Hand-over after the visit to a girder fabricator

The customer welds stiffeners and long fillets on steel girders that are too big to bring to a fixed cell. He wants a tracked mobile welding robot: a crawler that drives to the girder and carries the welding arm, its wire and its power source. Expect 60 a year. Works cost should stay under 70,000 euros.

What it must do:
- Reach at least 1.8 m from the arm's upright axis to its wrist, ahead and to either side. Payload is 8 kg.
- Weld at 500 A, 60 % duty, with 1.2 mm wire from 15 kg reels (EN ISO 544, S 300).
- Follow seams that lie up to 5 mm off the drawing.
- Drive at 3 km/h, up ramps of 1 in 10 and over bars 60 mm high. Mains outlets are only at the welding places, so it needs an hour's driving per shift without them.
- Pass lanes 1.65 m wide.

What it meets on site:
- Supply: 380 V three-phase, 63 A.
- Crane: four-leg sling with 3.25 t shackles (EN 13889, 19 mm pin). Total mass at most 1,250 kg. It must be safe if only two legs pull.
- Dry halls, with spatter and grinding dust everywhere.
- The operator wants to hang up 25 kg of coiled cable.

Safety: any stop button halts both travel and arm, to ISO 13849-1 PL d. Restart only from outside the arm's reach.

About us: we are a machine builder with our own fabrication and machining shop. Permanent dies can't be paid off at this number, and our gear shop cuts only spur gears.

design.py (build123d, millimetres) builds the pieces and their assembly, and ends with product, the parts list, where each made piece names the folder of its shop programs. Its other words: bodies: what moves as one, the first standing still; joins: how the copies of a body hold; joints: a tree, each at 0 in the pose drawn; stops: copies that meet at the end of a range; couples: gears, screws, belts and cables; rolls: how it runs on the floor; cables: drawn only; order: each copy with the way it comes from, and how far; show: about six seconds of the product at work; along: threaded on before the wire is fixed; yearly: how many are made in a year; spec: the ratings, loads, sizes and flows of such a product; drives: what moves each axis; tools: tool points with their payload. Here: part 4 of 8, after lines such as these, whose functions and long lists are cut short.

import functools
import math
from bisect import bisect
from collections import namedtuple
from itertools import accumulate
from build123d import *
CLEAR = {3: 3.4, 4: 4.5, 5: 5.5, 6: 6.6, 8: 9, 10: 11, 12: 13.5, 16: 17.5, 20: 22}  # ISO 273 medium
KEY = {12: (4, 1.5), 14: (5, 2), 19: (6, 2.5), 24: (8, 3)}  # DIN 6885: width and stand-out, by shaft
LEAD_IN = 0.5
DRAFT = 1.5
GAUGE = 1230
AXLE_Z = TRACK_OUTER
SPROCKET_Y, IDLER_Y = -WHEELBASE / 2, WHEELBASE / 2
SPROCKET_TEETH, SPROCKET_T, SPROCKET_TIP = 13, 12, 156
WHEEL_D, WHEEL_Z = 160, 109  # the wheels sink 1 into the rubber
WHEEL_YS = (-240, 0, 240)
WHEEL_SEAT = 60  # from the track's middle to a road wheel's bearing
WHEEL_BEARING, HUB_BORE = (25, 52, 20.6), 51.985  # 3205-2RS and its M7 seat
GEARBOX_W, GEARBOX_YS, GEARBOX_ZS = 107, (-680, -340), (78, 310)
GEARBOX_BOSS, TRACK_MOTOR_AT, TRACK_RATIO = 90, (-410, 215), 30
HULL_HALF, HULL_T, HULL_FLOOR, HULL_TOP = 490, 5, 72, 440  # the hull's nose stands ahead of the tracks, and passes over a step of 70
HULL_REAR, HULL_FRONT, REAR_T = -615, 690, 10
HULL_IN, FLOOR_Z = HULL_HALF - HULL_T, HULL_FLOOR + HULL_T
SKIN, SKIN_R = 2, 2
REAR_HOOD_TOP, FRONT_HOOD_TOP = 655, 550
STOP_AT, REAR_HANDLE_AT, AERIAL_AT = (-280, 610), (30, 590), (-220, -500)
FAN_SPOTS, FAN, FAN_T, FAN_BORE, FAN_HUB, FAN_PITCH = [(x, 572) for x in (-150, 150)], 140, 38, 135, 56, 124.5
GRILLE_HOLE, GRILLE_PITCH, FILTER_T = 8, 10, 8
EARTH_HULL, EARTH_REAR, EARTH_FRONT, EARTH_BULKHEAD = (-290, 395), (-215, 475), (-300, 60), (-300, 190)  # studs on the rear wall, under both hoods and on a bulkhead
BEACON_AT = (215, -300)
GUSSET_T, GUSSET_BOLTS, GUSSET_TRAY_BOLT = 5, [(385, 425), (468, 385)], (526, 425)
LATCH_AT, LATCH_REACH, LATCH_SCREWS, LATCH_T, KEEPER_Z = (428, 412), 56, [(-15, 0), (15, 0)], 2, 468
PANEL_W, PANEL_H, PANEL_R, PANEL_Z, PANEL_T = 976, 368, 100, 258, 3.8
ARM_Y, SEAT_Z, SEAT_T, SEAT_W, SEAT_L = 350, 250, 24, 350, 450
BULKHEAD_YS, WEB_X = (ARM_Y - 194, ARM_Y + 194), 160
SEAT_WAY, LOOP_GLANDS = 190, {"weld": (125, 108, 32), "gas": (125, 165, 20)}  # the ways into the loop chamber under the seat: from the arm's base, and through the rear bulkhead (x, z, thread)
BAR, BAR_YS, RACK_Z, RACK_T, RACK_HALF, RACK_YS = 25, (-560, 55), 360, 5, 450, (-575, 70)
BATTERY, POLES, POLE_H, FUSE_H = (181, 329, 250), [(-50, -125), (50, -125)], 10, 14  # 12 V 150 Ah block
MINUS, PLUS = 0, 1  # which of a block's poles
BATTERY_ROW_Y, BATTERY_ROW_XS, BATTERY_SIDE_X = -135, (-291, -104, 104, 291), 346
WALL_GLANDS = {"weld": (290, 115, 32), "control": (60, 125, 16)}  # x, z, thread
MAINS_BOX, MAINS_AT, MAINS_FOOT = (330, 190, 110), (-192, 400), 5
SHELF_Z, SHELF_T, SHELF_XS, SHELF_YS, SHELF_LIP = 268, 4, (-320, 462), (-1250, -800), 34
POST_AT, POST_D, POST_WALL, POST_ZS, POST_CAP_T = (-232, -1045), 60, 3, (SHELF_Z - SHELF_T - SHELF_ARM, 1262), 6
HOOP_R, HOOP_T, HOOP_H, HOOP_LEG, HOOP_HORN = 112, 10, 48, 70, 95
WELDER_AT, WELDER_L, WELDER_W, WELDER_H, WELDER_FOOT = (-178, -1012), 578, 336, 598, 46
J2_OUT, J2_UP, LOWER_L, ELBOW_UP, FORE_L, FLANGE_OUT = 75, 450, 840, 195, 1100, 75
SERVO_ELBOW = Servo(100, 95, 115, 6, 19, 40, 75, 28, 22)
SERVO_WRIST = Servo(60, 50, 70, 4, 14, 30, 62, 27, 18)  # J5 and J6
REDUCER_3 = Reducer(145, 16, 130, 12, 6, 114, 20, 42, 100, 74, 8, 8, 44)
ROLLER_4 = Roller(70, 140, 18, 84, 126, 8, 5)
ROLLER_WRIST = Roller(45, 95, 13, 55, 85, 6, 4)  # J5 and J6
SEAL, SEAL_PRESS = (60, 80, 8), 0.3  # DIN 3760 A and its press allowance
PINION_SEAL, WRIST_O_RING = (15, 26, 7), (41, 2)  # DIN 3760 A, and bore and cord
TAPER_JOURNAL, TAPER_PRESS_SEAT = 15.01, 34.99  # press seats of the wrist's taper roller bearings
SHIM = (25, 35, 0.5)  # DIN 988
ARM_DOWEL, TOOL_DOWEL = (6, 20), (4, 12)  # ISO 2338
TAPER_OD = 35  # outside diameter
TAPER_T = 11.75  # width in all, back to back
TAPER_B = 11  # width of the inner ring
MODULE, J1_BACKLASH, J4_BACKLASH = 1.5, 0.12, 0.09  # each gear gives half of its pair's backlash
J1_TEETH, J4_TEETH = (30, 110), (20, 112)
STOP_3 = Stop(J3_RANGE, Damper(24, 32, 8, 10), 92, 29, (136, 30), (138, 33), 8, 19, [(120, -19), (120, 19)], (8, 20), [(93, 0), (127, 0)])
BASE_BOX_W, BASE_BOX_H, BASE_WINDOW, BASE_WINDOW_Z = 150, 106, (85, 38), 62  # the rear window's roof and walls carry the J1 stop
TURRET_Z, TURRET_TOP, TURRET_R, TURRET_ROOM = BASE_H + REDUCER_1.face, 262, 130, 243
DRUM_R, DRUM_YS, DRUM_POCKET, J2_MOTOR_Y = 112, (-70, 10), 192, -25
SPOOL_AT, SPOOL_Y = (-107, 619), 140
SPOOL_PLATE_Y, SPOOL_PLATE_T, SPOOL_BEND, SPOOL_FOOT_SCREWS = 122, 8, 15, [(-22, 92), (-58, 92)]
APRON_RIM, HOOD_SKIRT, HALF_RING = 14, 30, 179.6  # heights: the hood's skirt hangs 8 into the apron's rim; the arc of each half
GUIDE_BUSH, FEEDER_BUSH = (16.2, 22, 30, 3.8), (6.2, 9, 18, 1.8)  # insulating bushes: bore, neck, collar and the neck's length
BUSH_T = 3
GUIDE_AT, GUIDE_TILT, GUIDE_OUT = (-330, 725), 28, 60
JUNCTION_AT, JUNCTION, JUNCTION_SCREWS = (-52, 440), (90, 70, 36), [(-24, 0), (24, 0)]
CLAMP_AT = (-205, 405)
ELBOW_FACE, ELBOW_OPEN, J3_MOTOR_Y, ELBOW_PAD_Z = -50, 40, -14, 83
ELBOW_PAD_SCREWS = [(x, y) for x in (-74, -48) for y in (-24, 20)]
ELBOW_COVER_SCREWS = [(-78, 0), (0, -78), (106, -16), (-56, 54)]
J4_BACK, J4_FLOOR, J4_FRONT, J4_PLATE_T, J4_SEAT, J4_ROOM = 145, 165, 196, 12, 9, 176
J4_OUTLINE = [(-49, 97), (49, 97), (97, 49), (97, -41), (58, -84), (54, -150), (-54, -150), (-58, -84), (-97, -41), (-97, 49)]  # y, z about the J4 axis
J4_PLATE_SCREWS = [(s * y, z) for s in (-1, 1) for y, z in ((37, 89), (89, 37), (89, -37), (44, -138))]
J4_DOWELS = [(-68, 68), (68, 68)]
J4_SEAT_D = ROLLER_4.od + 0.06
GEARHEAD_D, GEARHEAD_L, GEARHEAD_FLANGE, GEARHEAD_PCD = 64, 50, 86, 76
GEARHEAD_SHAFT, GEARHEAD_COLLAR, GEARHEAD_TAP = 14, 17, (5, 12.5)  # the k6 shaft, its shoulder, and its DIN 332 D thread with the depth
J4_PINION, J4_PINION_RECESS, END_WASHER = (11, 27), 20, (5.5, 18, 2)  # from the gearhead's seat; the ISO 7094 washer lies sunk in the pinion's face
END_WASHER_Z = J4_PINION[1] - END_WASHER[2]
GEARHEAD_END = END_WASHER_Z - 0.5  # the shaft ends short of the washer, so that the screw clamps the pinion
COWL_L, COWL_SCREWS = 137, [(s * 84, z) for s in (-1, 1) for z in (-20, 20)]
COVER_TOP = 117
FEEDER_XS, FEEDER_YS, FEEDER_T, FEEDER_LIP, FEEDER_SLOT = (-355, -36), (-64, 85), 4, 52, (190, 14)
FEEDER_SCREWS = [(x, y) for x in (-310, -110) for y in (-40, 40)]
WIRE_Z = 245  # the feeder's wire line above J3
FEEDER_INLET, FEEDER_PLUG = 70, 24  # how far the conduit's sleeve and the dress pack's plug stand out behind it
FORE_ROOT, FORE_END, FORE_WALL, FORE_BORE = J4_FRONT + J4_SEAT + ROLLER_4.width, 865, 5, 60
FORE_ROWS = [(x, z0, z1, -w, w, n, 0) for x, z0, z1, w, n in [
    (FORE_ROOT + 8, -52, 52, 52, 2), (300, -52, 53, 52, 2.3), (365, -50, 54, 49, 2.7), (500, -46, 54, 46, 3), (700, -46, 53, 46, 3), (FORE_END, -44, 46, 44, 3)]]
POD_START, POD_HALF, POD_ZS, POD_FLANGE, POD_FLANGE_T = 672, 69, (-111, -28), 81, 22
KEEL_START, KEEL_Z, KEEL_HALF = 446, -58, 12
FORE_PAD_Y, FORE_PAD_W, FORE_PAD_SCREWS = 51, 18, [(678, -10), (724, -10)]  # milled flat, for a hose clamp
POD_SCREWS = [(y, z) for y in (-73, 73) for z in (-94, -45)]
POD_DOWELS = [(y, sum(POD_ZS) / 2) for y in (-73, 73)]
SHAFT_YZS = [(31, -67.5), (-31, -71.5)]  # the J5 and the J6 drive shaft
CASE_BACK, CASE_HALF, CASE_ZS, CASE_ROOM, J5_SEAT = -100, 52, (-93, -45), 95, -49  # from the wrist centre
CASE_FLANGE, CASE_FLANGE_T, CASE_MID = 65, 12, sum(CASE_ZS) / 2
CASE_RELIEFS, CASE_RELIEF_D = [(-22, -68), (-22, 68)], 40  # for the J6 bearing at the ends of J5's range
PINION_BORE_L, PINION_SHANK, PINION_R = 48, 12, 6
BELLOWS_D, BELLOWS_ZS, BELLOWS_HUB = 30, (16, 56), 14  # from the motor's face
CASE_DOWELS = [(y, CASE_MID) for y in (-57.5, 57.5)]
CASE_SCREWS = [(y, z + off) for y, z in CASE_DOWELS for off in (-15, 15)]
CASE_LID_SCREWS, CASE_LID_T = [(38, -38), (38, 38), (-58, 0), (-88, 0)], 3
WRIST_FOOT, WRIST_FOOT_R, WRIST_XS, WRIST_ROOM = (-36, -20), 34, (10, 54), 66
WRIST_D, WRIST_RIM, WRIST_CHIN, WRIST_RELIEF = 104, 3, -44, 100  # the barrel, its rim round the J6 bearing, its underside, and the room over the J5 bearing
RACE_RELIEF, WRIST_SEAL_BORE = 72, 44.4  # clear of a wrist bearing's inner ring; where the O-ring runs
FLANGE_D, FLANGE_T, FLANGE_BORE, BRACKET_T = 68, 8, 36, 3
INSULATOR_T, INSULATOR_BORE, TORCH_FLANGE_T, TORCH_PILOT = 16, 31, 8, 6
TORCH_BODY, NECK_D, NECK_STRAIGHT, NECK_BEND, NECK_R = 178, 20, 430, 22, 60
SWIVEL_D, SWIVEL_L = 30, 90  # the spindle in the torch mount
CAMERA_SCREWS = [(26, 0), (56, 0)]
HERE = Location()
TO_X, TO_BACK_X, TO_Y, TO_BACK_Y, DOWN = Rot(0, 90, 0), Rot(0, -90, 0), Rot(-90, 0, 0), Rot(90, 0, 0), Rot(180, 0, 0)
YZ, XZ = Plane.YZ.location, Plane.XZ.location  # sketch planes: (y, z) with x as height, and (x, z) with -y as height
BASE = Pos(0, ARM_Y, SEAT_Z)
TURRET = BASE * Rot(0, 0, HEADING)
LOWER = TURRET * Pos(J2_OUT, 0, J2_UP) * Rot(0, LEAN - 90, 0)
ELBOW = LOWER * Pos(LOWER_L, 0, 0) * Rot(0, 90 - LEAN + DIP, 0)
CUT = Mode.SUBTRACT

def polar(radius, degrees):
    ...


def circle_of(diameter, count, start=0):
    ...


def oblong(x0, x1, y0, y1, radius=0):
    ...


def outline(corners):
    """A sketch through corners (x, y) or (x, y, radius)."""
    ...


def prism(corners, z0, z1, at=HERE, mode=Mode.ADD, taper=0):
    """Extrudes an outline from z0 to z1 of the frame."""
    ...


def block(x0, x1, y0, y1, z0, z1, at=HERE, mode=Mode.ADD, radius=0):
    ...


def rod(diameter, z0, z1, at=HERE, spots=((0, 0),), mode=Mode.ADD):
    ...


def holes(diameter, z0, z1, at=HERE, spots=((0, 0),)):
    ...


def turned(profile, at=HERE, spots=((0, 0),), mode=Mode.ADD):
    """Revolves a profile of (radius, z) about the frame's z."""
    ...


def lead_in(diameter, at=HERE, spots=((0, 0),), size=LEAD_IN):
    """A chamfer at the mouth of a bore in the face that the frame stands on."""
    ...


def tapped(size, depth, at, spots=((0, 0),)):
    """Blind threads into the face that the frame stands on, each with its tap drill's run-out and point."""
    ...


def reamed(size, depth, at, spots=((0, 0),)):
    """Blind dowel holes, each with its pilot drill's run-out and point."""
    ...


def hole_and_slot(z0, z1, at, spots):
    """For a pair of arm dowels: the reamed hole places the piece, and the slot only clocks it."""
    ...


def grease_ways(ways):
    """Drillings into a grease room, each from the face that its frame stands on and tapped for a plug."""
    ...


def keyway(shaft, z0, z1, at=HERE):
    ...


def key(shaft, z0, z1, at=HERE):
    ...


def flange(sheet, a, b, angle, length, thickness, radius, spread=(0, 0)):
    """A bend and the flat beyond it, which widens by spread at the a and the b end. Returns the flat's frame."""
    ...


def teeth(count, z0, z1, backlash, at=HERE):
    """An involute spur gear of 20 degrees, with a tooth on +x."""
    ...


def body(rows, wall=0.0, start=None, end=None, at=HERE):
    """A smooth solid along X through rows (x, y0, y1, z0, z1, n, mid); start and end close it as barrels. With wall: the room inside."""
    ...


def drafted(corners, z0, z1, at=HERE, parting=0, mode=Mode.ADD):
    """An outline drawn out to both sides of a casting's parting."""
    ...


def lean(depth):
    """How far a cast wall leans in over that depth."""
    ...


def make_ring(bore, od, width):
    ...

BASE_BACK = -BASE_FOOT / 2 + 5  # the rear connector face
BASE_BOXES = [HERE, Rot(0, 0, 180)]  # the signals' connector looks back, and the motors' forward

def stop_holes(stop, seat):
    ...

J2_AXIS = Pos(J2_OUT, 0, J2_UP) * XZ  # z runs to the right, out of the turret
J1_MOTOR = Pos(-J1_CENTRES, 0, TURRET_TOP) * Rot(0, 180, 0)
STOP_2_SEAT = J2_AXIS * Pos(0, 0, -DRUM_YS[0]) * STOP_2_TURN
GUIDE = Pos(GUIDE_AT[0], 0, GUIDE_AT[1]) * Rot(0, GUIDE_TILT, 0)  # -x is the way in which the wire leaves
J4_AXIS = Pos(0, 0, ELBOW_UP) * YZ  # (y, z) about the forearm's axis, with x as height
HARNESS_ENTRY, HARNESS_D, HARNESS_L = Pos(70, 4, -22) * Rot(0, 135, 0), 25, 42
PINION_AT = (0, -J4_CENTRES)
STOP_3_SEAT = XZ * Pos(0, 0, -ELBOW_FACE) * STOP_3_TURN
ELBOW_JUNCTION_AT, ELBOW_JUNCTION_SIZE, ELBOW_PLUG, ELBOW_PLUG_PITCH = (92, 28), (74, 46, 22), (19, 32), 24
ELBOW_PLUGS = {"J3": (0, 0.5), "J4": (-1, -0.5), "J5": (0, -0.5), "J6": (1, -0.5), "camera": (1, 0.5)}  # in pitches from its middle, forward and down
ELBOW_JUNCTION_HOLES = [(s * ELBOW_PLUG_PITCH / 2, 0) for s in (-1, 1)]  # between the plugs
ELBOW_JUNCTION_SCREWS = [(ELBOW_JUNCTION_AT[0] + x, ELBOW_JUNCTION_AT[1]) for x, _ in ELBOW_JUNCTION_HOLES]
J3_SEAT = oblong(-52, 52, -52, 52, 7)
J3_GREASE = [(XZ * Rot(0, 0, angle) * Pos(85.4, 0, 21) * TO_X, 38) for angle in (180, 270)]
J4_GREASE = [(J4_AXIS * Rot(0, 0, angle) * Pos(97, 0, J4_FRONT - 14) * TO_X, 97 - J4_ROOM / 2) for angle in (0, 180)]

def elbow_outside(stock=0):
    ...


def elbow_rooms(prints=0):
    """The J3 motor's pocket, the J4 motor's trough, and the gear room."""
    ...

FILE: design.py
def make_elbow():
    with BuildPart() as elbow:
        elbow_outside()
        with BuildPart(mode=CUT):
            elbow_rooms()
        holes(REDUCER_3.spigot, -ELBOW_FACE - REDUCER_3.seat - 2, -ELBOW_FACE, XZ)
        holes(SERVO_ELBOW.spigot, 0, -ELBOW_FACE, XZ)
        prism(J3_SEAT, 0, -J3_MOTOR_Y, XZ, CUT)
        holes(HARNESS_D, 0, HARNESS_L, HARNESS_ENTRY)
        tapped(6, 12, XZ * Pos(0, 0, -ELBOW_FACE), circle_of(REDUCER_3.pcd, REDUCER_3.count, 15))
        tapped(6, 10, XZ * Pos(0, 0, -J3_MOTOR_Y) * DOWN, circle_of(SERVO_ELBOW.pcd, 4, 45))
        tapped(5, 10, XZ * Pos(0, 0, -J3_MOTOR_Y - 2) * DOWN, [(x, -z) for x, z in ELBOW_JUNCTION_SCREWS])
        tapped(4, 9, XZ * Pos(0, 0, -ELBOW_OPEN) * DOWN, [(x, -z) for x, z in ELBOW_COVER_SCREWS])
        block(-90, FEEDER_XS[1] + 4, -60, 60, ELBOW_PAD_Z, ELBOW_PAD_Z + 5, mode=CUT)
        tapped(6, 13, Pos(0, 0, ELBOW_PAD_Z), ELBOW_PAD_SCREWS)
        holes(66, J4_BACK - 1, J4_FRONT, J4_AXIS)
        holes(SEAL[1], J4_FLOOR - 6, J4_FRONT, J4_AXIS)
        holes(GEARHEAD_D, J4_BACK - 1, J4_FRONT, J4_AXIS, [PINION_AT])
        holes(GEARHEAD_FLANGE + 2, J4_FLOOR, J4_FRONT, J4_AXIS, [PINION_AT])
        tapped(4, 9, J4_AXIS * Pos(*PINION_AT, J4_FLOOR), circle_of(GEARHEAD_PCD, 4, 45))
        tapped(6, 12, J4_AXIS * Pos(0, 0, J4_FRONT), J4_PLATE_SCREWS)
        reamed(ARM_DOWEL[0], 11, J4_AXIS * Pos(0, 0, J4_FRONT), J4_DOWELS)
        lead_in(REDUCER_3.spigot, XZ * Pos(0, 0, -ELBOW_FACE), size=1)
        lead_in(SERVO_ELBOW.spigot, XZ * Pos(0, 0, -J3_MOTOR_Y) * DOWN)
        lead_in(SEAL[1], J4_AXIS * Pos(0, 0, J4_FLOOR + 2), size=1)
        lead_in(GEARHEAD_D, J4_AXIS * Pos(*PINION_AT, J4_FLOOR))
        stop_holes(STOP_3, STOP_3_SEAT)
        grease_ways(J3_GREASE + J4_GREASE)
    return elbow.part


def make_elbow_junction():
    """The harness's sealed end, with the keyed plugs of four servo leads and the camera's lead; it is screwed down through its body."""
    (width, height, depth), (plug, length) = ELBOW_JUNCTION_SIZE, ELBOW_PLUG
    r, spots = plug / 2, [(ELBOW_PLUG_PITCH * x, ELBOW_PLUG_PITCH * y) for x, y in ELBOW_PLUGS.values()]
    with BuildPart() as box:
        block(-width / 2, width / 2, -height / 2, height / 2, 0, depth, radius=6)
        turned([(0, 0), (r, 0), (r, 12), (r - 1.5, 12), (r - 1.5, length - 6), (r / 2, length), (0, length)], Pos(0, 0, depth), spots)
        holes(CLEAR[5], 0, depth, spots=ELBOW_JUNCTION_HOLES)
        holes(10, 6, depth, spots=ELBOW_JUNCTION_HOLES)
    return box.part


def make_elbow_cover():
    """The faceted cap over the J3 motor; z = 0 is the elbow's open face, y points down."""
    height, wall = COVER_TOP - ELBOW_OPEN, 3
    foot = [(142, -90), (142, -6), (40, 86), (-40, 86), (-86, 38), (-86, -40), (-42, -80), (30, -96)]
    crown = [(56, -34), (56, 24), (30, 52), (-28, 52), (-50, 28), (-50, -28), (-28, -50), (30, -54)]
    wire = lambda corners, z, inset: (Pos(0, 0, z) * outline(corners).outer_wire().offset_2d(-inset, Kind.INTERSECTION)) if inset else Pos(0, 0, z) * outline(corners).outer_wire()
    spots = [(x, -z) for x, z in ELBOW_COVER_SCREWS]
    with BuildPart() as cover:
        add(Solid.make_loft([wire(foot, 0, 0), wire(foot, 10, 0), wire(crown, height, 0)], ruled=True))
        add(Solid.make_loft([wire(foot, 0, wall), wire(foot, 9, wall), wire(crown, height - wall, wall)], ruled=True), mode=CUT)
        rod(14, 0, 8, spots=spots)
        holes(CLEAR[4], 0, 8, spots=spots)
        holes(9, 8, height, spots=spots)
    return cover.part


def make_gearhead_case():
    """z = 0 is the seat of its flange."""
    bore = GEARHEAD_COLLAR / 2 + 0.1
    with BuildPart() as case:
        turned([(4.1, -GEARHEAD_L), (GEARHEAD_D / 2, -GEARHEAD_L), (GEARHEAD_D / 2, 0), (GEARHEAD_FLANGE / 2, 0), (GEARHEAD_FLANGE / 2, 6), (bore, 6), (bore, -10), (24.2, -10), (24.2, 4 - GEARHEAD_L), (4.1, 4 - GEARHEAD_L)])
        holes(CLEAR[4], 0, 6, spots=circle_of(GEARHEAD_PCD, 4, 45))
    return case.part


def make_gearhead_output():
    shaft, collar, shoulder = GEARHEAD_SHAFT / 2, GEARHEAD_COLLAR / 2, J4_PINION[0]
    with BuildPart() as output:
        turned([(0, GEARHEAD_END), (shaft - LEAD_IN, GEARHEAD_END), (shaft, GEARHEAD_END - LEAD_IN), (shaft, shoulder), (collar, shoulder), (collar, -10.2),
                (24, -10.2), (24, 4.2 - GEARHEAD_L), (4.5, 4.2 - GEARHEAD_L), (4.5, 13 - GEARHEAD_L), (0, 13 - GEARHEAD_L)])
        key(GEARHEAD_SHAFT, shoulder + 1, GEARHEAD_END - LEAD_IN)
        holes(GEARHEAD_TAP[0], GEARHEAD_END - GEARHEAD_TAP[1], GEARHEAD_END)
    return output.part


def make_j4_pinion():
    """In the gearhead's coordinates. Its H7 bore slides on the keyed shaft, and an end screw draws it against the shoulder: no press loads the gearhead's bearings."""
    with BuildPart() as pinion:
        teeth(J4_TEETH[0], *J4_PINION, J4_BACKLASH)
        holes(GEARHEAD_SHAFT, *J4_PINION)
        holes(J4_PINION_RECESS, END_WASHER_Z, J4_PINION[1])
        keyway(GEARHEAD_SHAFT, *J4_PINION)
    return pinion.part


J4_WHEEL = (J4_FLOOR + 12, J4_FLOOR + 26)  # its teeth, along the forearm


def j4_wheel_profile():
    face, pilot, back = J4_FRONT + J4_SEAT, ROLLER_4.bore / 2 - 0.02, J4_BACK + 4
    return [(26, back), (29, back), (30, back + 3), (30, J4_WHEEL[0]), (49, J4_WHEEL[0]), (49, face), (pilot, face), (pilot, face + 3.5), (pilot - LEAD_IN, face + 4), (26, face + 4)]


def make_j4_wheel():
    """The hollow J4 shaft with its gear; z runs along the forearm."""
    with BuildPart() as wheel:
        teeth(J4_TEETH[1], *J4_WHEEL, J4_BACKLASH)
        turned(j4_wheel_profile())
        holes(52, J4_BACK, J4_FRONT + 20)
        holes(CLEAR[5], J4_WHEEL[0], J4_FRONT + J4_SEAT, spots=circle_of(ROLLER_4.inner_pcd, ROLLER_4.inner_count))
    return wheel.part


def make_j4_plate():
    """Its seat centres the J4 bearing, and two dowels set it to the bores of the pinion and the seal."""
    with BuildPart() as plate:
        prism([(*c, 10) for c in J4_OUTLINE], 0, J4_PLATE_T)
        holes(108, 0, J4_PLATE_T)
        holes(J4_SEAT_D, J4_SEAT, J4_PLATE_T)
        lead_in(J4_SEAT_D, Pos(0, 0, J4_PLATE_T))
        hole_and_slot(0, J4_PLATE_T, HERE, J4_DOWELS)
        holes(5, 0, J4_PLATE_T, spots=circle_of(ROLLER_4.outer_pcd, 8, 22.5))
        holes(4, 0, J4_PLATE_T, spots=COWL_SCREWS)
        holes(CLEAR[6], 0, J4_PLATE_T, spots=J4_PLATE_SCREWS)
        holes(11, J4_PLATE_T - 6.4, J4_PLATE_T, spots=J4_PLATE_SCREWS)
    return plate.part


def make_cowl():
    """One half of the cowl over the J4 bearing."""
    spots = [p for p in COWL_SCREWS if p[0] > 0]
    with BuildPart() as cowl:
        turned([(92, 0), (95, 0), (93, 36, 30), (68, COWL_L - 30, 30), (63, COWL_L), (60, COWL_L), (65.1, COWL_L - 30.7, 33), (90, 35.4, 27)])
        rod(20, 0, 6, spots=spots)
        block(-100, 0.2, -100, 100, 0, COWL_L, mode=CUT)
        holes(CLEAR[4], 0, 6, spots=spots)
        holes(9, 6, COWL_L, spots=spots)
    return cowl.part


def make_feeder_bracket():
    """A channel; its right side keeps clear of the lower arm's stop lug, and its left is slotted for the dress pack's ties."""
    (back, front), bend, (length, width) = FEEDER_XS, FEEDER_T, FEEDER_SLOT
    right, left = FEEDER_YS[0] + FEEDER_T + bend, FEEDER_YS[1] - FEEDER_T - bend
    with BuildPart() as bracket:
        block(back, front, right, left, 0, FEEDER_T)
        flange(HERE, (back, right), (front, right), -90, FEEDER_LIP - bend, FEEDER_T, bend, (-30, -70))
        side = flange(HERE, (front, left), (back, left), -90, FEEDER_LIP - bend, FEEDER_T, bend, (-70, -30))
        with BuildSketch(Plane(side * Pos(-80 - length / 2, 12 + width / 2))):
            SlotOverall(length, width)
        extrude(amount=FEEDER_T, mode=CUT)
        holes(CLEAR[6], 0, FEEDER_T, spots=ELBOW_PAD_SCREWS)
        holes(FEEDER_BUSH[1] + 0.2, 0, FEEDER_T, spots=FEEDER_SCREWS)
    return bracket.part


# The wire feeder stands in the elbow's coordinates, on insulating bushes: its rolls carry the weld voltage.
FEEDER_Z = ELBOW_PAD_Z + FEEDER_T + BUSH_T
FEED_ROLL_AT = (-150, WIRE_Z - 19)


def make_feeder_frame():
    with BuildPart() as frame:
        block(-325, -95, -60, 60, FEEDER_Z, FEEDER_Z + 14, radius=6)
        prism([(-335, FEEDER_Z + 14), (-95, FEEDER_Z + 14), (-40, 150), (-25, 200), (-25, 290, 10), (-335, 290, 10)], -8, 14, XZ)
        block(-340, -325, -60, 60, FEEDER_Z + 20, 215, radius=4)  # plug panel
        rod(88, 14, 90, XZ, [(-175, 205)])  # motor and its gearhead
        rod(58, 90, 96, XZ, [(-175, 205)])
        block(-300, -245, 8, 48, FEEDER_Z + 14, 160, radius=5)  # gas valve
        rod(62, -345, -250, YZ, [(24, WIRE_Z + 14)])  # wire straightener's housing
        turned([(0, 0), (17, 0), (17, 40), (9, FEEDER_INLET), (0, FEEDER_INLET)], Pos(-345, 24, WIRE_Z + 14) * TO_BACK_X)  # the conduit's sleeve
        rod(40, -340 - FEEDER_PLUG, -340, YZ, [(0, 180)])  # the dress pack's plug
        holes(6, FEEDER_Z, FEEDER_Z + 14, spots=FEEDER_SCREWS)
        holes(12.2, -8, 30, XZ, [FEED_ROLL_AT])
    return frame.part


def make_feeder_plate():
    """The roller plate with its pressure arm, tension knobs and torch socket."""
    with BuildPart() as plate:
        block(-240, -60, 188, 292, -16, -8, XZ, radius=8)
        block(-235, -180, WIRE_Z - 12, WIRE_Z + 12, -42, -16, XZ)
        block(-120, -62, WIRE_Z - 12, WIRE_Z + 12, -42, -16, XZ)
        block(-225, -75, WIRE_Z + 22, WIRE_Z + 44, -44, -16, XZ, radius=6)
        rod(36, -38, -16, XZ, [(FEED_ROLL_AT[0], WIRE_Z + 18)])
        rod(20, WIRE_Z + 44, WIRE_Z + 72, spots=[(-205, 30), (-95, 30)])
        rod(36, -62, 5, YZ, [(27, WIRE_Z)])
        holes(12.2, -16, -8, XZ, [FEED_ROLL_AT])
    return plate.part


def make_feed_roll():
    with BuildPart() as roll:
        turned([(0, -38), (18, -38), (18, -28), (17.2, -27), (18, -26), (18, -16.2), (6, -16.2), (6, 29.8), (0, 29.8)])
    return roll.part


# ---------------------------------------------------------------- arm: forearm and wrist
def pod_section(half, low, high, radius):
    """The motor pod across the forearm, peaked on the parting."""
    return [(0, low), (half, low + lean(half), radius), (half, high - lean(half), radius), (0, high), (-half, high - lean(half), radius), (-half, low + lean(half), radius)]


def fore_pad_outline(grow=0):
    (first, level), (last, _), r = *FORE_PAD_SCREWS, FORE_PAD_W / 2 + grow
    return oblong(first - r, last + r, level - r, level + r, 6 + grow)


def fore_outside(stock=0):
    (low, high), end = POD_ZS, FORE_END + stock
    prism(pod_section(POD_HALF, low - 2, high + 2, 9), POD_START, end + 3, YZ)
    for side in (-1, 1):
        prism([(POD_START, -40), (POD_START + 22, low + 2), (POD_START + 60, low - 3), (POD_START - 4, low - 6)], 0, side * POD_HALF, XZ, CUT, -DRAFT)
    prism([(POD_START, 0), (POD_START + 2, 44), (POD_START + 55, POD_HALF + 1), (POD_START - 1, POD_HALF + 1), (POD_START - 1, -POD_HALF - 1), (POD_START + 55, -POD_HALF - 1), (POD_START + 2, -44)], low - 3, 0, mode=CUT)
    drafted(oblong(FORE_END - POD_FLANGE_T, end + 3, low - 2.5, high + 2.5), -POD_FLANGE, POD_FLANGE, XZ)
    add(body([*FORE_ROWS[:-1], (FORE_END + 8, *FORE_ROWS[-1][1:])], at=XZ))
    drafted([(KEEL_START, -40), (KEEL_START + 3, KEEL_Z, 3), (POD_START + 12, KEEL_Z), (POD_START + 12, -40)], -KEEL_HALF, KEEL_HALF, XZ)
    prism(fore_pad_outline(), -40, -FORE_PAD_Y - stock / 2, XZ, taper=2 * DRAFT)
    rod(106, FORE_ROOT - (stock and stock + 6), FORE_ROOT + 20, YZ)
    block(end, end + 20, -100, 100, -130, 70, mode=CUT)


def fore_room(prints=0):
    add(body([(FORE_ROOT + 22, *FORE_ROWS[0][1:]), *FORE_ROWS[1:-1], (FORE_END + 8, *FORE_ROWS[-1][1:])], FORE_WALL, at=XZ))
    (low, high), ring = POD_ZS, lambda x, half, floor: YZ * Pos(0, 0, x) * outline(oblong(-half, half, floor, high - 5, 4)).outer_wire()
    add(Solid.make_loft([ring(POD_START + 12, 40, -54), ring(POD_START + 29, 49, low + 9), ring(POD_START + 60, 63.5, low + 6), ring(FORE_END + 8 + prints, 63.5, low + 6)], ruled=True))
    rod(FORE_BORE, FORE_ROOT - 4 - prints, FORE_ROOT + 30, YZ)


def make_forearm():
    pilot = ROLLER_4.bore / 2 - 0.02
    with BuildPart() as arm:
        fore_outside()
        turned([(0, FORE_ROOT - 4), (pilot - LEAD_IN, FORE_ROOT - 4), (pilot, FORE_ROOT - 4 + LEAD_IN), (pilot, FORE_ROOT), (0, FORE_ROOT)], YZ)
        with BuildPart(mode=CUT):
            fore_room()
        turned([(51.5, FORE_ROOT), (60, FORE_ROOT), (60, FORE_ROOT + 1.5), (51.5, FORE_ROOT + 1.5)], YZ, mode=CUT)
        tapped(5, 12, YZ * Pos(0, 0, FORE_ROOT) * DOWN, circle_of(ROLLER_4.inner_pcd, ROLLER_4.inner_count))
        holes(6, FORE_END - POD_FLANGE_T, FORE_END, YZ, POD_SCREWS)
        holes(5, -FORE_PAD_Y, 12 - FORE_PAD_Y, XZ, FORE_PAD_SCREWS)
        reamed(ARM_DOWEL[0], 11, YZ * Pos(0, 0, FORE_END), POD_DOWELS)
    return arm.part


# What follows stands about the wrist centre: x along the forearm, z along J5.
WRIST_ARM_BACK, WRIST_ARM_FLANGE, WRIST_ARM_WALL = FORE_END - FORE_L, 14, 14
WRIST_ARM_NOSE, WRIST_ARM_ROOM = (CASE_ZS[0] - 1, CASE_ZS[1] + 1), (48, 18)
WRIST_ARM_SEAT, WRIST_ARM_SEAT_D = WRIST_ARM_BACK + WRIST_ARM_FLANGE - 1.5, 13  # spot faces for the flange's screws, which also clear the wall beside their heads
SHAFT_Z = sum(z for _, z in SHAFT_YZS) / 2


def wrist_arm_outside(stock=0):
    ring = lambda x, half, low, high: YZ * Pos(0, 0, x) * outline(oblong(-half, half, low, high, 9)).outer_wire()
    neck = WRIST_ARM_BACK + WRIST_ARM_FLANGE
    prism(oblong(-POD_FLANGE, POD_FLANGE, *POD_ZS, 6), WRIST_ARM_BACK, neck, YZ, taper=DRAFT)
    add(Solid.make_loft([ring(neck, 67.8, -107, -32), ring(CASE_BACK, CASE_FLANGE, *WRIST_ARM_NOSE)], ruled=True))
    if stock:
        prism(oblong(-POD_FLANGE - 0.08, POD_FLANGE + 0.08, POD_ZS[0] - 0.08, POD_ZS[1] + 0.08, 6), WRIST_ARM_BACK - stock, WRIST_ARM_BACK, YZ, taper=DRAFT)
        prism(oblong(-CASE_FLANGE, CASE_FLANGE, *WRIST_ARM_NOSE, 9), CASE_BACK, CASE_BACK + stock, YZ, taper=3)


def wrist_arm_room(prints=0):
    half, high = WRIST_ARM_ROOM
    block(-half, half, SHAFT_Z - high, SHAFT_Z + high, WRIST_ARM_BACK - prints, CASE_BACK - WRIST_ARM_WALL, YZ, radius=14)


def make_wrist_arm():
    with BuildPart() as arm:
        wrist_arm_outside()
        with BuildPart(mode=CUT):
            wrist_arm_room()
        holes(SERVO_WRIST.spigot, WRIST_ARM_BACK, WRIST_ARM_BACK + 4, YZ, SHAFT_YZS)
        holes(20, CASE_BACK - WRIST_ARM_WALL, CASE_BACK, YZ, SHAFT_YZS)
        nose = YZ * Pos(0, 0, CASE_BACK)
        holes(PINION_SEAL[1], -PINION_SEAL[2], 0, nose, SHAFT_YZS)
        lead_in(PINION_SEAL[1], nose, SHAFT_YZS)
        lead_in(SERVO_WRIST.spigot, YZ * Pos(0, 0, WRIST_ARM_BACK) * DOWN, [(y, -z) for y, z in SHAFT_YZS])
        tapped(6, 15, nose, CASE_SCREWS)
        reamed(ARM_DOWEL[0], 11, nose, CASE_DOWELS)
        hole_and_slot(WRIST_ARM_BACK, WRIST_ARM_BACK + WRIST_ARM_FLANGE, YZ, POD_DOWELS)
        holes(CLEAR[6], WRIST_ARM_BACK, WRIST_ARM_BACK + WRIST_ARM_FLANGE, YZ, POD_SCREWS)
        holes(WRIST_ARM_SEAT_D, WRIST_ARM_SEAT, CASE_BACK, YZ, POD_SCREWS)
        tapped(4, 8, YZ * Pos(0, 0, WRIST_ARM_BACK) * DOWN, [(y + u, -z + v) for y, z in SHAFT_YZS for u, v in circle_of(SERVO_WRIST.pcd, 4, 45)])
    return arm.part


PINION_END = WRIST_ARM_BACK - CASE_BACK + BELLOWS_ZS[1] - BELLOWS_HUB  # from the gear case's back
PINION_KEY = (PINION_END + 1, PINION_END + 13)
PINION_CONES = (SHIM[2] + TAPER_T, PINION_BORE_L - SHIM[2] - TAPER_T)  # their backs; the front shim sets the mesh, the rear one the preload
J6_CONES, CUP_SHOULDER = (-39, -65.5), 27  # their backs; the two bearings stand back to back in the J5 ring gear
CONE_SPACER = (15.1, 20, J6_CONES[0] - J6_CONES[1] - 2 * TAPER_B)
CASE_GREASE = [(Rot(0, 0, angle) * Pos(64.4, 0, -66) * TO_X, 64.4 - CASE_ROOM / 2) for angle in (-45, 45)]


def make_bellows():
    """The coupling from a wrist motor to its pinion, in the motor's coordinates: clamped on the motor's keyed shaft, it slides on the pinion's key."""
    (start, end), r = BELLOWS_ZS, BELLOWS_D / 2
    folds = [(r - 1 - 2 * (k % 2), start + BELLOWS_HUB + k * (end - start - 2 * BELLOWS_HUB) / 8) for k in range(9)]
    with BuildPart() as coupling:
        turned([(0, start), (r, start), (r, start + BELLOWS_HUB), *folds, (r, end - BELLOWS_HUB), (r, end), (0, end)])
        holes(20, start + BELLOWS_HUB, end - BELLOWS_HUB)
        for shaft, z in ((SERVO_WRIST.shaft, start), (PINION_SHANK, end - BELLOWS_HUB)):
            holes(shaft, z, z + BELLOWS_HUB)
            keyway(shaft, z, z + BELLOWS_HUB)
    return coupling.part


def pinion_key(mode=Mode.ADD):
    width, out = KEY[PINION_SHANK]
    block(PINION_SHANK / 2 + out - width, PINION_SHANK / 2 + out, -width / 2, width / 2, *PINION_KEY, mode=mode)


def make_hypoid_pinion():
    """z = 0 is the gear case's back; its toothed head is drawn at its pitch diameter."""
    (rear, front), seat, shank = PINION_CONES, TAPER_JOURNAL / 2, PINION_SHANK / 2
    with BuildPart() as pinion:
        turned([(0, PINION_END), (shank - LEAD_IN, PINION_END), (shank, PINION_END + LEAD_IN), (shank, -14), (seat, -10), (seat, rear), (10, rear), (10, front), (seat, front), (seat, 50),
                (PINION_R, 52), (PINION_R, 78), (PINION_R - 1, 80), (0, 80)])
        pinion_key(CUT)
    return pinion.part


def make_pinion_key():
    with BuildPart() as bar:
        pinion_key()
    return bar.part


def make_cone_spacer():
    """Ground to the length that preloads the J6 shaft's bearings; the gear screw's pull goes through it and the cones."""
    return make_ring(*CONE_SPACER)


def case_outline(corner=22):
    return [(CASE_BACK, -CASE_HALF), (CASE_HALF, -CASE_HALF, corner), (CASE_HALF, CASE_HALF, corner), (CASE_BACK, CASE_HALF)]


def flanged_case_outline(corner=22):
    front = CASE_BACK + CASE_FLANGE_T
    side = [(CASE_BACK, -CASE_FLANGE), (front, -CASE_FLANGE), (front, -CASE_HALF), (CASE_HALF, -CASE_HALF, corner)]
    return side + [(x, -y, *more) for x, y, *more in side[::-1]]

def make_gear_case():
    (low, high), back = CASE_ZS, YZ * Pos(0, 0, CASE_BACK)
    with BuildPart() as case:
        prism(flanged_case_outline(), low, J5_SEAT)
        prism(flanged_case_outline(CASE_HALF - 0.5), J5_SEAT, high)  # round, for the J6 bearing to swing past
        holes(CASE_RELIEF_D, J5_SEAT, high, spots=CASE_RELIEFS)
        holes(CASE_ROOM, low, J5_SEAT - 6)
        holes(RACE_RELIEF, low, high)
        holes(ROLLER_WRIST.od, J5_SEAT, high)
        lead_in(ROLLER_WRIST.od, Pos(0, 0, high))
        holes(4, J5_SEAT - 6, J5_SEAT, spots=circle_of(ROLLER_WRIST.outer_pcd, 8, 22.5))
        holes(TAPER_OD, 0, PINION_BORE_L, back, SHAFT_YZS)
        lead_in(TAPER_OD, back * DOWN, [(y, -z) for y, z in SHAFT_YZS])
        holes(20, CASE_BACK, -12, YZ, SHAFT_YZS)
        holes(CLEAR[6], 0, CASE_FLANGE_T, back, CASE_SCREWS)
        hole_and_slot(0, CASE_FLANGE_T, back, CASE_DOWELS)
        tapped(4, 8, Pos(0, 0, low) * DOWN, [(x, -y) for x, y in CASE_LID_SCREWS])
        grease_ways(CASE_GREASE)
    return case.part


def make_case_lid():
    with BuildPart() as lid:
        prism(case_outline(), 0, CASE_LID_T)
        holes(CLEAR[4], 0, CASE_LID_T, spots=CASE_LID_SCREWS)
    return lid.part


WRIST_FOOT_SCREWS = circle_of(ROLLER_WRIST.inner_pcd, ROLLER_WRIST.inner_count)[1:]
J5_PITCH_Z, J6_PITCH_Z = SHAFT_YZS[0][1] + PINION_R, SHAFT_YZS[1][1] - PINION_R  # the ring gears' pitch planes
J6_BEVEL, BEVEL_RS = 1.6, (16, 19)  # the ratio, and the pinion's pitch radii


def make_j5_ring():
    """Hypoid ring gear, with the seats of the J6 shaft's bearings in its hub."""
    seat, hub, (top, bottom) = TAPER_PRESS_SEAT / 2, ROLLER_WRIST.bore / 2, J6_CONES
    upper, lower = top - TAPER_T, bottom + TAPER_T
    with BuildPart() as ring:
        turned([(seat, bottom + 1.5), (hub, bottom + 1.5), (hub, -61), (33, -61), (33, J5_PITCH_Z), (46, J5_PITCH_Z), (46, -56), (33, -56), (33, J5_SEAT), (hub, J5_SEAT), (hub, top),
                (seat, top), (seat, upper), (CUP_SHOULDER / 2, upper), (CUP_SHOULDER / 2, lower), (seat, lower)])
        holes(CLEAR[4], -61, J5_SEAT, spots=WRIST_FOOT_SCREWS)
        holes(7.5, -61, -58, spots=WRIST_FOOT_SCREWS)
    return ring.part


def make_j6_ring():
    cone = J6_CONES[1]
    with BuildPart() as ring:
        turned([(0, -83), (46, -83), (46, J6_PITCH_Z), (33, J6_PITCH_Z), (33, -78), (11, -78), (11, cone), (0, cone)])
        holes(TAPER_JOURNAL, -75, cone)
        block(6, 8, -6, 6, -75, cone - 1)  # drives the shaft's flat
        holes(CLEAR[5], -83, -75)
        holes(9.5, -83, -79)
    return ring.part


def make_bevel_pinion():
    (small, large), (top, bottom) = BEVEL_RS, J6_CONES
    with BuildPart() as pinion:
        turned([(0, -74.5), (TAPER_JOURNAL / 2, -74.5), (TAPER_JOURNAL / 2, top), (11, top), (11, -35), (large, -35), (large, -J6_BEVEL * large), (small, -J6_BEVEL * small), (0, -J6_BEVEL * small)])
        block(6, 8, -6, 6, -75, bottom - 0.5, mode=CUT)
        holes(5, -74.5, -63)
    return pinion.part


O_RING_X = WRIST_XS[0] + 2.6


def make_bevel_ring():
    """The hollow J6 gear, with a groove for the O-ring that closes its grease room, and its mouth rounded for the torch cable; z runs along the tool."""
    (back, front), (small, large), bore, root = WRIST_XS, BEVEL_RS, FLANGE_BORE / 2, WRIST_O_RING[0] / 2
    with BuildPart() as ring:
        turned([(bore, back, 3), (22, back), (22, O_RING_X - 1.3), (root, O_RING_X - 1.3), (root, O_RING_X + 1.3), (22, O_RING_X + 1.3), (22, small), (J6_BEVEL * small, small), (J6_BEVEL * large, large),
                (31, large + 2), (31, 26), (24, 26), (24, 42), (32, 42), (32, front), (22.5, front), (22.5, front + 5), (bore, front + 5)])
        holes(4, 42, front, spots=circle_of(ROLLER_WRIST.inner_pcd, ROLLER_WRIST.inner_count))
    return ring.part


def wrist_face_screws():
    return [p for p in circle_of(ROLLER_WRIST.outer_pcd, 8, 22.5) if p[1] > WRIST_FOOT[0] + 5]


def make_wrist():
    (low, high), (back, seat), pilot = WRIST_FOOT, WRIST_XS, ROLLER_WRIST.bore / 2 - 0.02
    front = seat + WRIST_RIM
    with BuildPart() as wrist:
        rod(WRIST_D, back, front, YZ)
        block(back, front, -WRIST_D, WRIST_D, -WRIST_D, WRIST_CHIN, mode=CUT)
        holes(WRIST_RELIEF, WRIST_CHIN, low + 1)
        rod(2 * WRIST_FOOT_R, low, high)
        block(0, back, -WRIST_FOOT_R, WRIST_FOOT_R, low + 1, high)
        rod(2 * pilot, low - 2.5, low)
        holes(41, low - 2.5, -25)
        holes(ROLLER_WRIST.od, seat, front, YZ)
        lead_in(ROLLER_WRIST.od, YZ * Pos(0, 0, front))
        holes(RACE_RELIEF, seat - 1.5, seat, YZ)
        holes(WRIST_ROOM, back + 5, seat, YZ)
        holes(WRIST_SEAL_BORE, back, seat, YZ)
        lead_in(WRIST_SEAL_BORE, YZ * Pos(0, 0, back + 5))
        tapped(4, 10, Pos(0, 0, low) * DOWN, WRIST_FOOT_SCREWS)
        tapped(4, 9, YZ * Pos(0, 0, seat), wrist_face_screws())
    return wrist.part


def flange_profile():
    pilot = ROLLER_WRIST.bore / 2 - 0.02
    return [(FLANGE_BORE / 2, -FLANGE_T - 5), (pilot - LEAD_IN, -FLANGE_T - 5), (pilot, -FLANGE_T - 5 + LEAD_IN), (pilot, -FLANGE_T), (FLANGE_D / 2, -FLANGE_T), (FLANGE_D / 2, -LEAD_IN), (FLANGE_D / 2 - LEAD_IN, 0), (FLANGE_BORE / 2 + LEAD_IN, 0), (FLANGE_BORE / 2, -LEAD_IN)]


# A hollow wrist has no room for the bolt circle of ISO 9409-1: its flange has a pilot bore, a dowel and a ring of small screws.
TOOL_SCREWS = [polar(ROLLER_WRIST.inner_pcd / 2, angle) for angle in (30, 150, 210, 330)]
TORCH_SCREWS = circle_of(ROLLER_WRIST.inner_pcd, 6)
FLANGE_PIN, TORCH_PIN = circle_of(ROLLER_WRIST.inner_pcd, 2, 90)


def make_tool_flange():
    with BuildPart() as disc:
        turned(flange_profile())
        holes(CLEAR[4], -FLANGE_T, 0, spots=circle_of(ROLLER_WRIST.inner_pcd, 6))
        holes(7.5, -4.4, 0, spots=circle_of(ROLLER_WRIST.inner_pcd, 6))
        holes(4, -FLANGE_T, 0, spots=TOOL_SCREWS)
        holes(TOOL_DOWEL[0], -FLANGE_T, 0, spots=[FLANGE_PIN])
    return disc.part


# ---------------------------------------------------------------- torch and camera; z runs along the tool from the flange
CAMERA_OUT = 48  # from the tool's axis to the bracket's leg, on the side to which the neck bends
TORCH_SEAT = BRACKET_T + INSULATOR_T
TORCH_SOCKET_Z = TORCH_SEAT + TORCH_FLANGE_T / 2  # where the camera's lead comes out of the torch mount


def make_camera_bracket():
    with BuildPart() as bracket:
        rod(FLANGE_D, 0, BRACKET_T)
        block(0, CAMERA_OUT - 3, -16, 16, 0, BRACKET_T)
        flange(HERE, (CAMERA_OUT - 3, -16), (CAMERA_OUT - 3, 16), 90, 62, BRACKET_T, 3)
        holes(FLANGE_BORE + 0.5, 0, BRACKET_T)
        holes(CLEAR[4], 0, BRACKET_T, spots=TOOL_SCREWS)
        holes(TOOL_DOWEL[0] + 0.1, 0, BRACKET_T, spots=[FLANGE_PIN])
        holes(CLEAR[4], CAMERA_OUT, CAMERA_OUT + BRACKET_T, YZ, [(y, z) for z, y in CAMERA_SCREWS])
    return bracket.part


def make_camera():
    back = CAMERA_OUT + BRACKET_T
    with BuildPart() as camera:
        block(back, back + 34, -20, 20, 12, 100, radius=5)
        block(back + 6, back + 28, -14, 14, 97, 100, mode=CUT, radius=3)  # window
        block(back, back + 2, -15, 15, 100, 125)  # spatter baffle
        holes(4, back, back + 9, YZ, [(y, z) for z, y in CAMERA_SCREWS])
    return camera.part


def insulator_profile():
    """From the pilot's end, round the outside, to the torch's seat."""
    pilot, rim = FLANGE_BORE / 2 - 0.02, FLANGE_D / 2
    return [(pilot - LEAD_IN, -5), (pilot, -5 + LEAD_IN), (pilot, BRACKET_T), (rim, BRACKET_T), (rim, TORCH_SEAT)]


def make_torch_insulator():
    """It parts the torch from the earthed flange: no screw or dowel reaches both."""
    bore, seat, floor, top = INSULATOR_BORE / 2, FLANGE_BORE / 2, TORCH_SEAT - TORCH_PILOT, Pos(0, 0, TORCH_SEAT)
    with BuildPart() as disc:
        turned([(bore, -5), *insulator_profile(), (seat + LEAD_IN, TORCH_SEAT), (seat, TORCH_SEAT - LEAD_IN), (seat, floor), (bore, floor)])
        holes(CLEAR[4], BRACKET_T, TORCH_SEAT, spots=TOOL_SCREWS)
        holes(7.5, -INSULATOR_T / 2, 0, top, TOOL_SCREWS)
        tapped(4, 9, top, TORCH_SCREWS)
        reamed(TOOL_DOWEL[0], 7, top, [TORCH_PIN])
        reamed(TOOL_DOWEL[0], 5, Pos(*FLANGE_PIN, BRACKET_T) * DOWN)
    return disc.part


def swivel_profile(play=0):
    r, back = SWIVEL_D / 2 + play, TORCH_SEAT - 5
    front = back + SWIVEL_L + play
    return [(0, back), (r, back), (r, back + 10 - play), (r + 2, back + 10 - play), (r + 2, front), (0, front)]


def make_torch_swivel():
    """The torch cable and the camera's lead are plugged into it and hold it still, while J6 turns the mount round it."""
    with BuildPart() as swivel:
        turned(swivel_profile())
    return swivel.part


def make_torch_body():
    """Mount and shock sensor."""
    seat, top = TORCH_SEAT, TORCH_SEAT + TORCH_FLANGE_T
    with BuildPart() as torch:
        turned([(0, seat - 5), (FLANGE_BORE / 2, seat - 5), (FLANGE_BORE / 2, seat), (FLANGE_D / 2, seat), (FLANGE_D / 2, top), (22, top), (22, 150), (19, 156), (19, TORCH_BODY - 4), (15, TORCH_BODY), (0, TORCH_BODY)])
        holes(CLEAR[4], seat, top, spots=TORCH_SCREWS)
        holes(TOOL_DOWEL[0], seat, top, spots=[TORCH_PIN])
        holes(16, TORCH_BODY - 22, TORCH_BODY)
        turned(swivel_profile(0.05), mode=CUT)
        for side in (-1, 1):
            holes(4, side * 12, side * 22, XZ, [(0, 138)])
    return torch.part


def make_torch_cover():
    with BuildPart() as cover:
        turned([(35, 4), (41, 4), (41, 33), (34, 43), (33, 52), (37, 60), (37, 112), (30, 126), (27, 128), (27, 148), (22.2, 148), (22.2, 124), (33, 110), (33, 61), (30, 52), (31, 41), (35, 33)])
        holes(10, 30, 45, TO_Y, [(0, -TORCH_SOCKET_Z)])
        holes(CLEAR[4], -30, 30, XZ, [(0, 138)])
        for side in (-1, 1):
            holes(8.5, side * 25, side * 30, XZ, [(0, 138)])
    return cover.part


NECK_END = Pos(NECK_R, 0, NECK_STRAIGHT) * Rot(0, NECK_BEND, 0) * Pos(-NECK_R, 0, 0)
NOZZLE_START, NOZZLE_L, STICK_OUT = 14, 73, 15


def make_neck():
    with BuildPart() as neck:
        rod(16, TORCH_BODY - 20, TORCH_BODY)
        rod(NECK_D, TORCH_BODY, NECK_STRAIGHT)
        with BuildSketch(Plane.XY.offset(NECK_STRAIGHT)):
            Circle(NECK_D / 2)
        revolve(axis=Axis((NECK_R, 0, NECK_STRAIGHT), (0, 1, 0)), revolution_arc=NECK_BEND)
        rod(NECK_D, 0, NOZZLE_START + 25, NECK_END)
    return neck.part


def make_nozzle():
    with BuildPart() as nozzle:
        turned([(NECK_D / 2, 0), (12, 0), (12, 50), (9, NOZZLE_L), (7.5, NOZZLE_L), (NECK_D / 2, 48)])
    return nozzle.part


def make_contact_tip():
    """With the wire that stands out of it."""
    with BuildPart() as tip:
        turned([(0, 25), (6, 25), (6, 42), (4, 44), (4, 66), (2.5, NOZZLE_L - 1), (0.6, NOZZLE_L - 1), (0.6, NOZZLE_L + STICK_OUT), (0, NOZZLE_L + STICK_OUT)])
    return tip.part


# ---------------------------------------------------------------- where the copies stand
SIDES = (1, -1)
SIDE_NAME = {1: "right", -1: "left"}


def outward(side):
    return TO_X if side > 0 else TO_BACK_X


def on_track(side, out, y, z):
    """That far outward from a track's middle, looking outward."""
    return Pos(side * (GAUGE / 2 + out), y, z) * outward(side)


def spread(frame, spots, z=0):
    return [frame * Pos(x, y, z) for x, y in spots]


def under(frame, spots, z=0):
    """For screws that come from the frame's underside."""
    return [frame * Pos(x, y, z) * DOWN for x, y in spots]


def on(body_name, *places):
    return [(body_name, place) for place in places]


def each_side(body_name, places):
    """Copies on both sides; {} in the body's name stands for right or left."""
    return [(body_name.format(SIDE_NAME[s]), place) for s in SIDES for place in places(s)]


def glands(thread, nuts=False):
    """The glands of that size in the rear wall and the rear bulkhead, or their nuts."""
    walls = ((REAR_FACE, REAR_T, WALL_GLANDS), (BULKHEAD_FACE, HULL_T, LOOP_GLANDS))
    return [face * (Pos(x, z, -thick) * DOWN if nuts else Pos(x, z)) for face, thick, spots in walls for x, z, size in spots.values() if size == thread]


def motor_screws(frame, size):
    return under(frame, circle_of(size.pcd, 4, 45), 2 - 2 * size.screw)


def case_screws(frame, size):
    return spread(frame, circle_of(size.pcd, size.count, 180 / size.count), size.flange)


def roller_screws(frame, size, spots=None):
    return spread(frame, spots or circle_of(size.outer_pcd, 8, 22.5), size.width - size.screw - 0.4)


SPROCKETS = {s: on_track(s, -SPROCKET_T / 2, SPROCKET_Y, AXLE_Z) * Rot(0, 0, -90) for s in SIDES}
IDLERS = {s: on_track(s, -WHEEL_BEARING[2] / 2, IDLER_Y, AXLE_Z) for s in SIDES}
TRACK_MOTORS = {s: Pos(s * (HULL_IN - GEARBOX_W), *TRACK_MOTOR_AT) * outward(s) for s in SIDES}
WHEELS = [Pos(s * GAUGE / 2 + e * WHEEL_SEAT, y, WHEEL_Z) * outward(e) for s in SIDES for e in (s, -s) for y in WHEEL_YS]
WHEEL_BODIES = [(f"wheel {k + 1}", place) for k, place in enumerate(WHEELS)]
ROLLER_BODIES = WHEEL_BODIES + [(f"{SIDE_NAME[s]} idler", IDLERS[s]) for s in SIDES]
REAR_FACE, FRONT_FACE = Pos(0, HULL_REAR, 0) * XZ, Pos(0, HULL_FRONT, PANEL_Z) * TO_Y
BULKHEAD_FACE = Pos(0, BULKHEAD_YS[0] - HULL_T / 2, 0) * XZ
HOOD_BACK = Pos(0, HULL_REAR + 1, 0) * XZ
MAINS = REAR_FACE * Pos(*MAINS_AT)
FILTER_SEATS = under(HOOD_BACK, FAN_SPOTS, -SKIN)
FAN_SEATS = [seat * Pos(0, 0, FILTER_T) for seat in FILTER_SEATS]
FAN_BODIES = list(zip(("fan", "second fan"), FAN_SEATS))
LATCHES = {s: REAR_FACE * Pos(s * LATCH_AT[0], LATCH_AT[1], GUSSET_T) for s in SIDES}
KEEPERS = {s: HOOD_BACK * Pos(s * LATCH_AT[0], KEEPER_Z) for s in SIDES}
EARTHS = [REAR_FACE * Pos(*EARTH_HULL, -REAR_T) * DOWN, HOOD_BACK * Pos(*EARTH_REAR, -SKIN) * DOWN, Pos(*EARTH_FRONT, FRONT_HOOD_TOP - SKIN) * DOWN * Rot(0, 0, 240),
          Pos(EARTH_BULKHEAD[0], BULKHEAD_YS[0] - HULL_T / 2, EARTH_BULKHEAD[1]) * XZ * Rot(0, 0, 90)]
RACK_TOP = Pos(0, 0, RACK_Z + RACK_T)
STRAP_Z = FLOOR_Z + BATTERY[2]
BATTERIES = [Pos(x, BATTERY_ROW_Y, FLOOR_Z) for x in BATTERY_ROW_XS] + [Pos(s * BATTERY_SIDE_X, ARM_Y, FLOOR_Z) for s in SIDES]
POLE_FUSE = BATTERIES[-1] * Pos(*POLES[PLUS], BATTERY[2] + POLE_H) * Rot(0, 0, 180)
BEACON, AERIAL = Pos(*BEACON_AT, REAR_HOOD_TOP), Pos(*AERIAL_AT, REAR_HOOD_TOP)
RING_HALVES = [Rot(0, 0, middle - HALF_RING / 2) for middle in (90, 270)]
WELDER = Pos(*WELDER_AT, SHELF_Z)
PENDANT = WELDER * Pos(253, 7, WELDER_H) * Rot(0, 0, -10)
HOOP = Pos(POST_AT[0] - HOOP_R - HOOP_T / 2, POST_AT[1], POST_ZS[1] + POST_CAP_T)
MAINS_PLUG, GAS_COUPLING, EARTH_CLAMP = (Pos(x, y, z) * Rot(0, 0, 15) * TO_BACK_Y for x, y, z in ((850, -1680, 55), (757, -1700, 13), (690, -1660, 22)))

BASE_PLATES = [BASE * box * Pos(0, BASE_BACK, BASE_WINDOW_Z) * XZ for box in BASE_BOXES]
CASE_1, CARRIER_1 = TURRET * Pos(0, 0, TURRET_Z) * DOWN, BASE * Pos(0, 0, TURRET_Z) * DOWN
MOTOR_1 = TURRET * J1_MOTOR
LOWER_ARM = LOWER * XZ
CASE_2, CARRIER_2 = TURRET * J2_AXIS * Pos(0, 0, -DRUM_YS[0]), LOWER_ARM * Pos(0, 0, -DRUM_YS[0])
MOTOR_2 = TURRET * J2_AXIS * Pos(0, 0, -J2_MOTOR_Y) * Rot(0, 0, 180)
CASE_3, CARRIER_3 = ELBOW * XZ * Pos(0, 0, -ELBOW_FACE), LOWER_ARM * Pos(LOWER_L, 0, -ELBOW_FACE)
MOTOR_3 = ELBOW * XZ * Pos(0, 0, -J3_MOTOR_Y) * Rot(0, 0, -90)
STAND_2, STAND_3 = J2_MOTOR_Y - DRUM_YS[0], J3_MOTOR_Y - ELBOW_FACE
BLOCK_2, BLOCK_3 = TURRET * STOP_2_SEAT, ELBOW * STOP_3_SEAT
MOTOR_GUARD = TURRET * Pos(J2_OUT, DRUM_YS[1], J2_UP) * TO_Y
SPOOL = TURRET * Pos(SPOOL_AT[0], SPOOL_PLATE_Y + SPOOL_PLATE_T, SPOOL_AT[1]) * TO_Y
REEL = SPOOL * Pos(0, 0, SPOOL_Y - SPOOL_PLATE_Y - SPOOL_PLATE_T)
GUIDE_TAB = TURRET * GUIDE * Pos(-SPOOL_BEND - SPOOL_PLATE_T, SPOOL_PLATE_Y + SPOOL_PLATE_T + GUIDE_OUT, 0) * TO_BACK_X
COUPLING = GUIDE_TAB * Pos(0, 0, BUSH_T)
TURRET_JUNCTION, DRESS_JUNCTION = (TURRET * Pos(x, SPOOL_PLATE_Y, z) * TO_BACK_Y for x, z in (JUNCTION_AT, CLAMP_AT))
ELBOW_JUNCTION = ELBOW * Pos(ELBOW_JUNCTION_AT[0], J3_MOTOR_Y + 2, ELBOW_JUNCTION_AT[1]) * TO_Y
ELBOW_COVER = ELBOW * Pos(0, ELBOW_OPEN, 0) * TO_Y
GEARHEAD = ELBOW * J4_AXIS * Pos(*PINION_AT, J4_FLOOR)
PINION_4, MOTOR_4 = GEARHEAD * Rot(0, 0, 180 / J4_TEETH[0]), GEARHEAD * Pos(0, 0, -GEARHEAD_L)
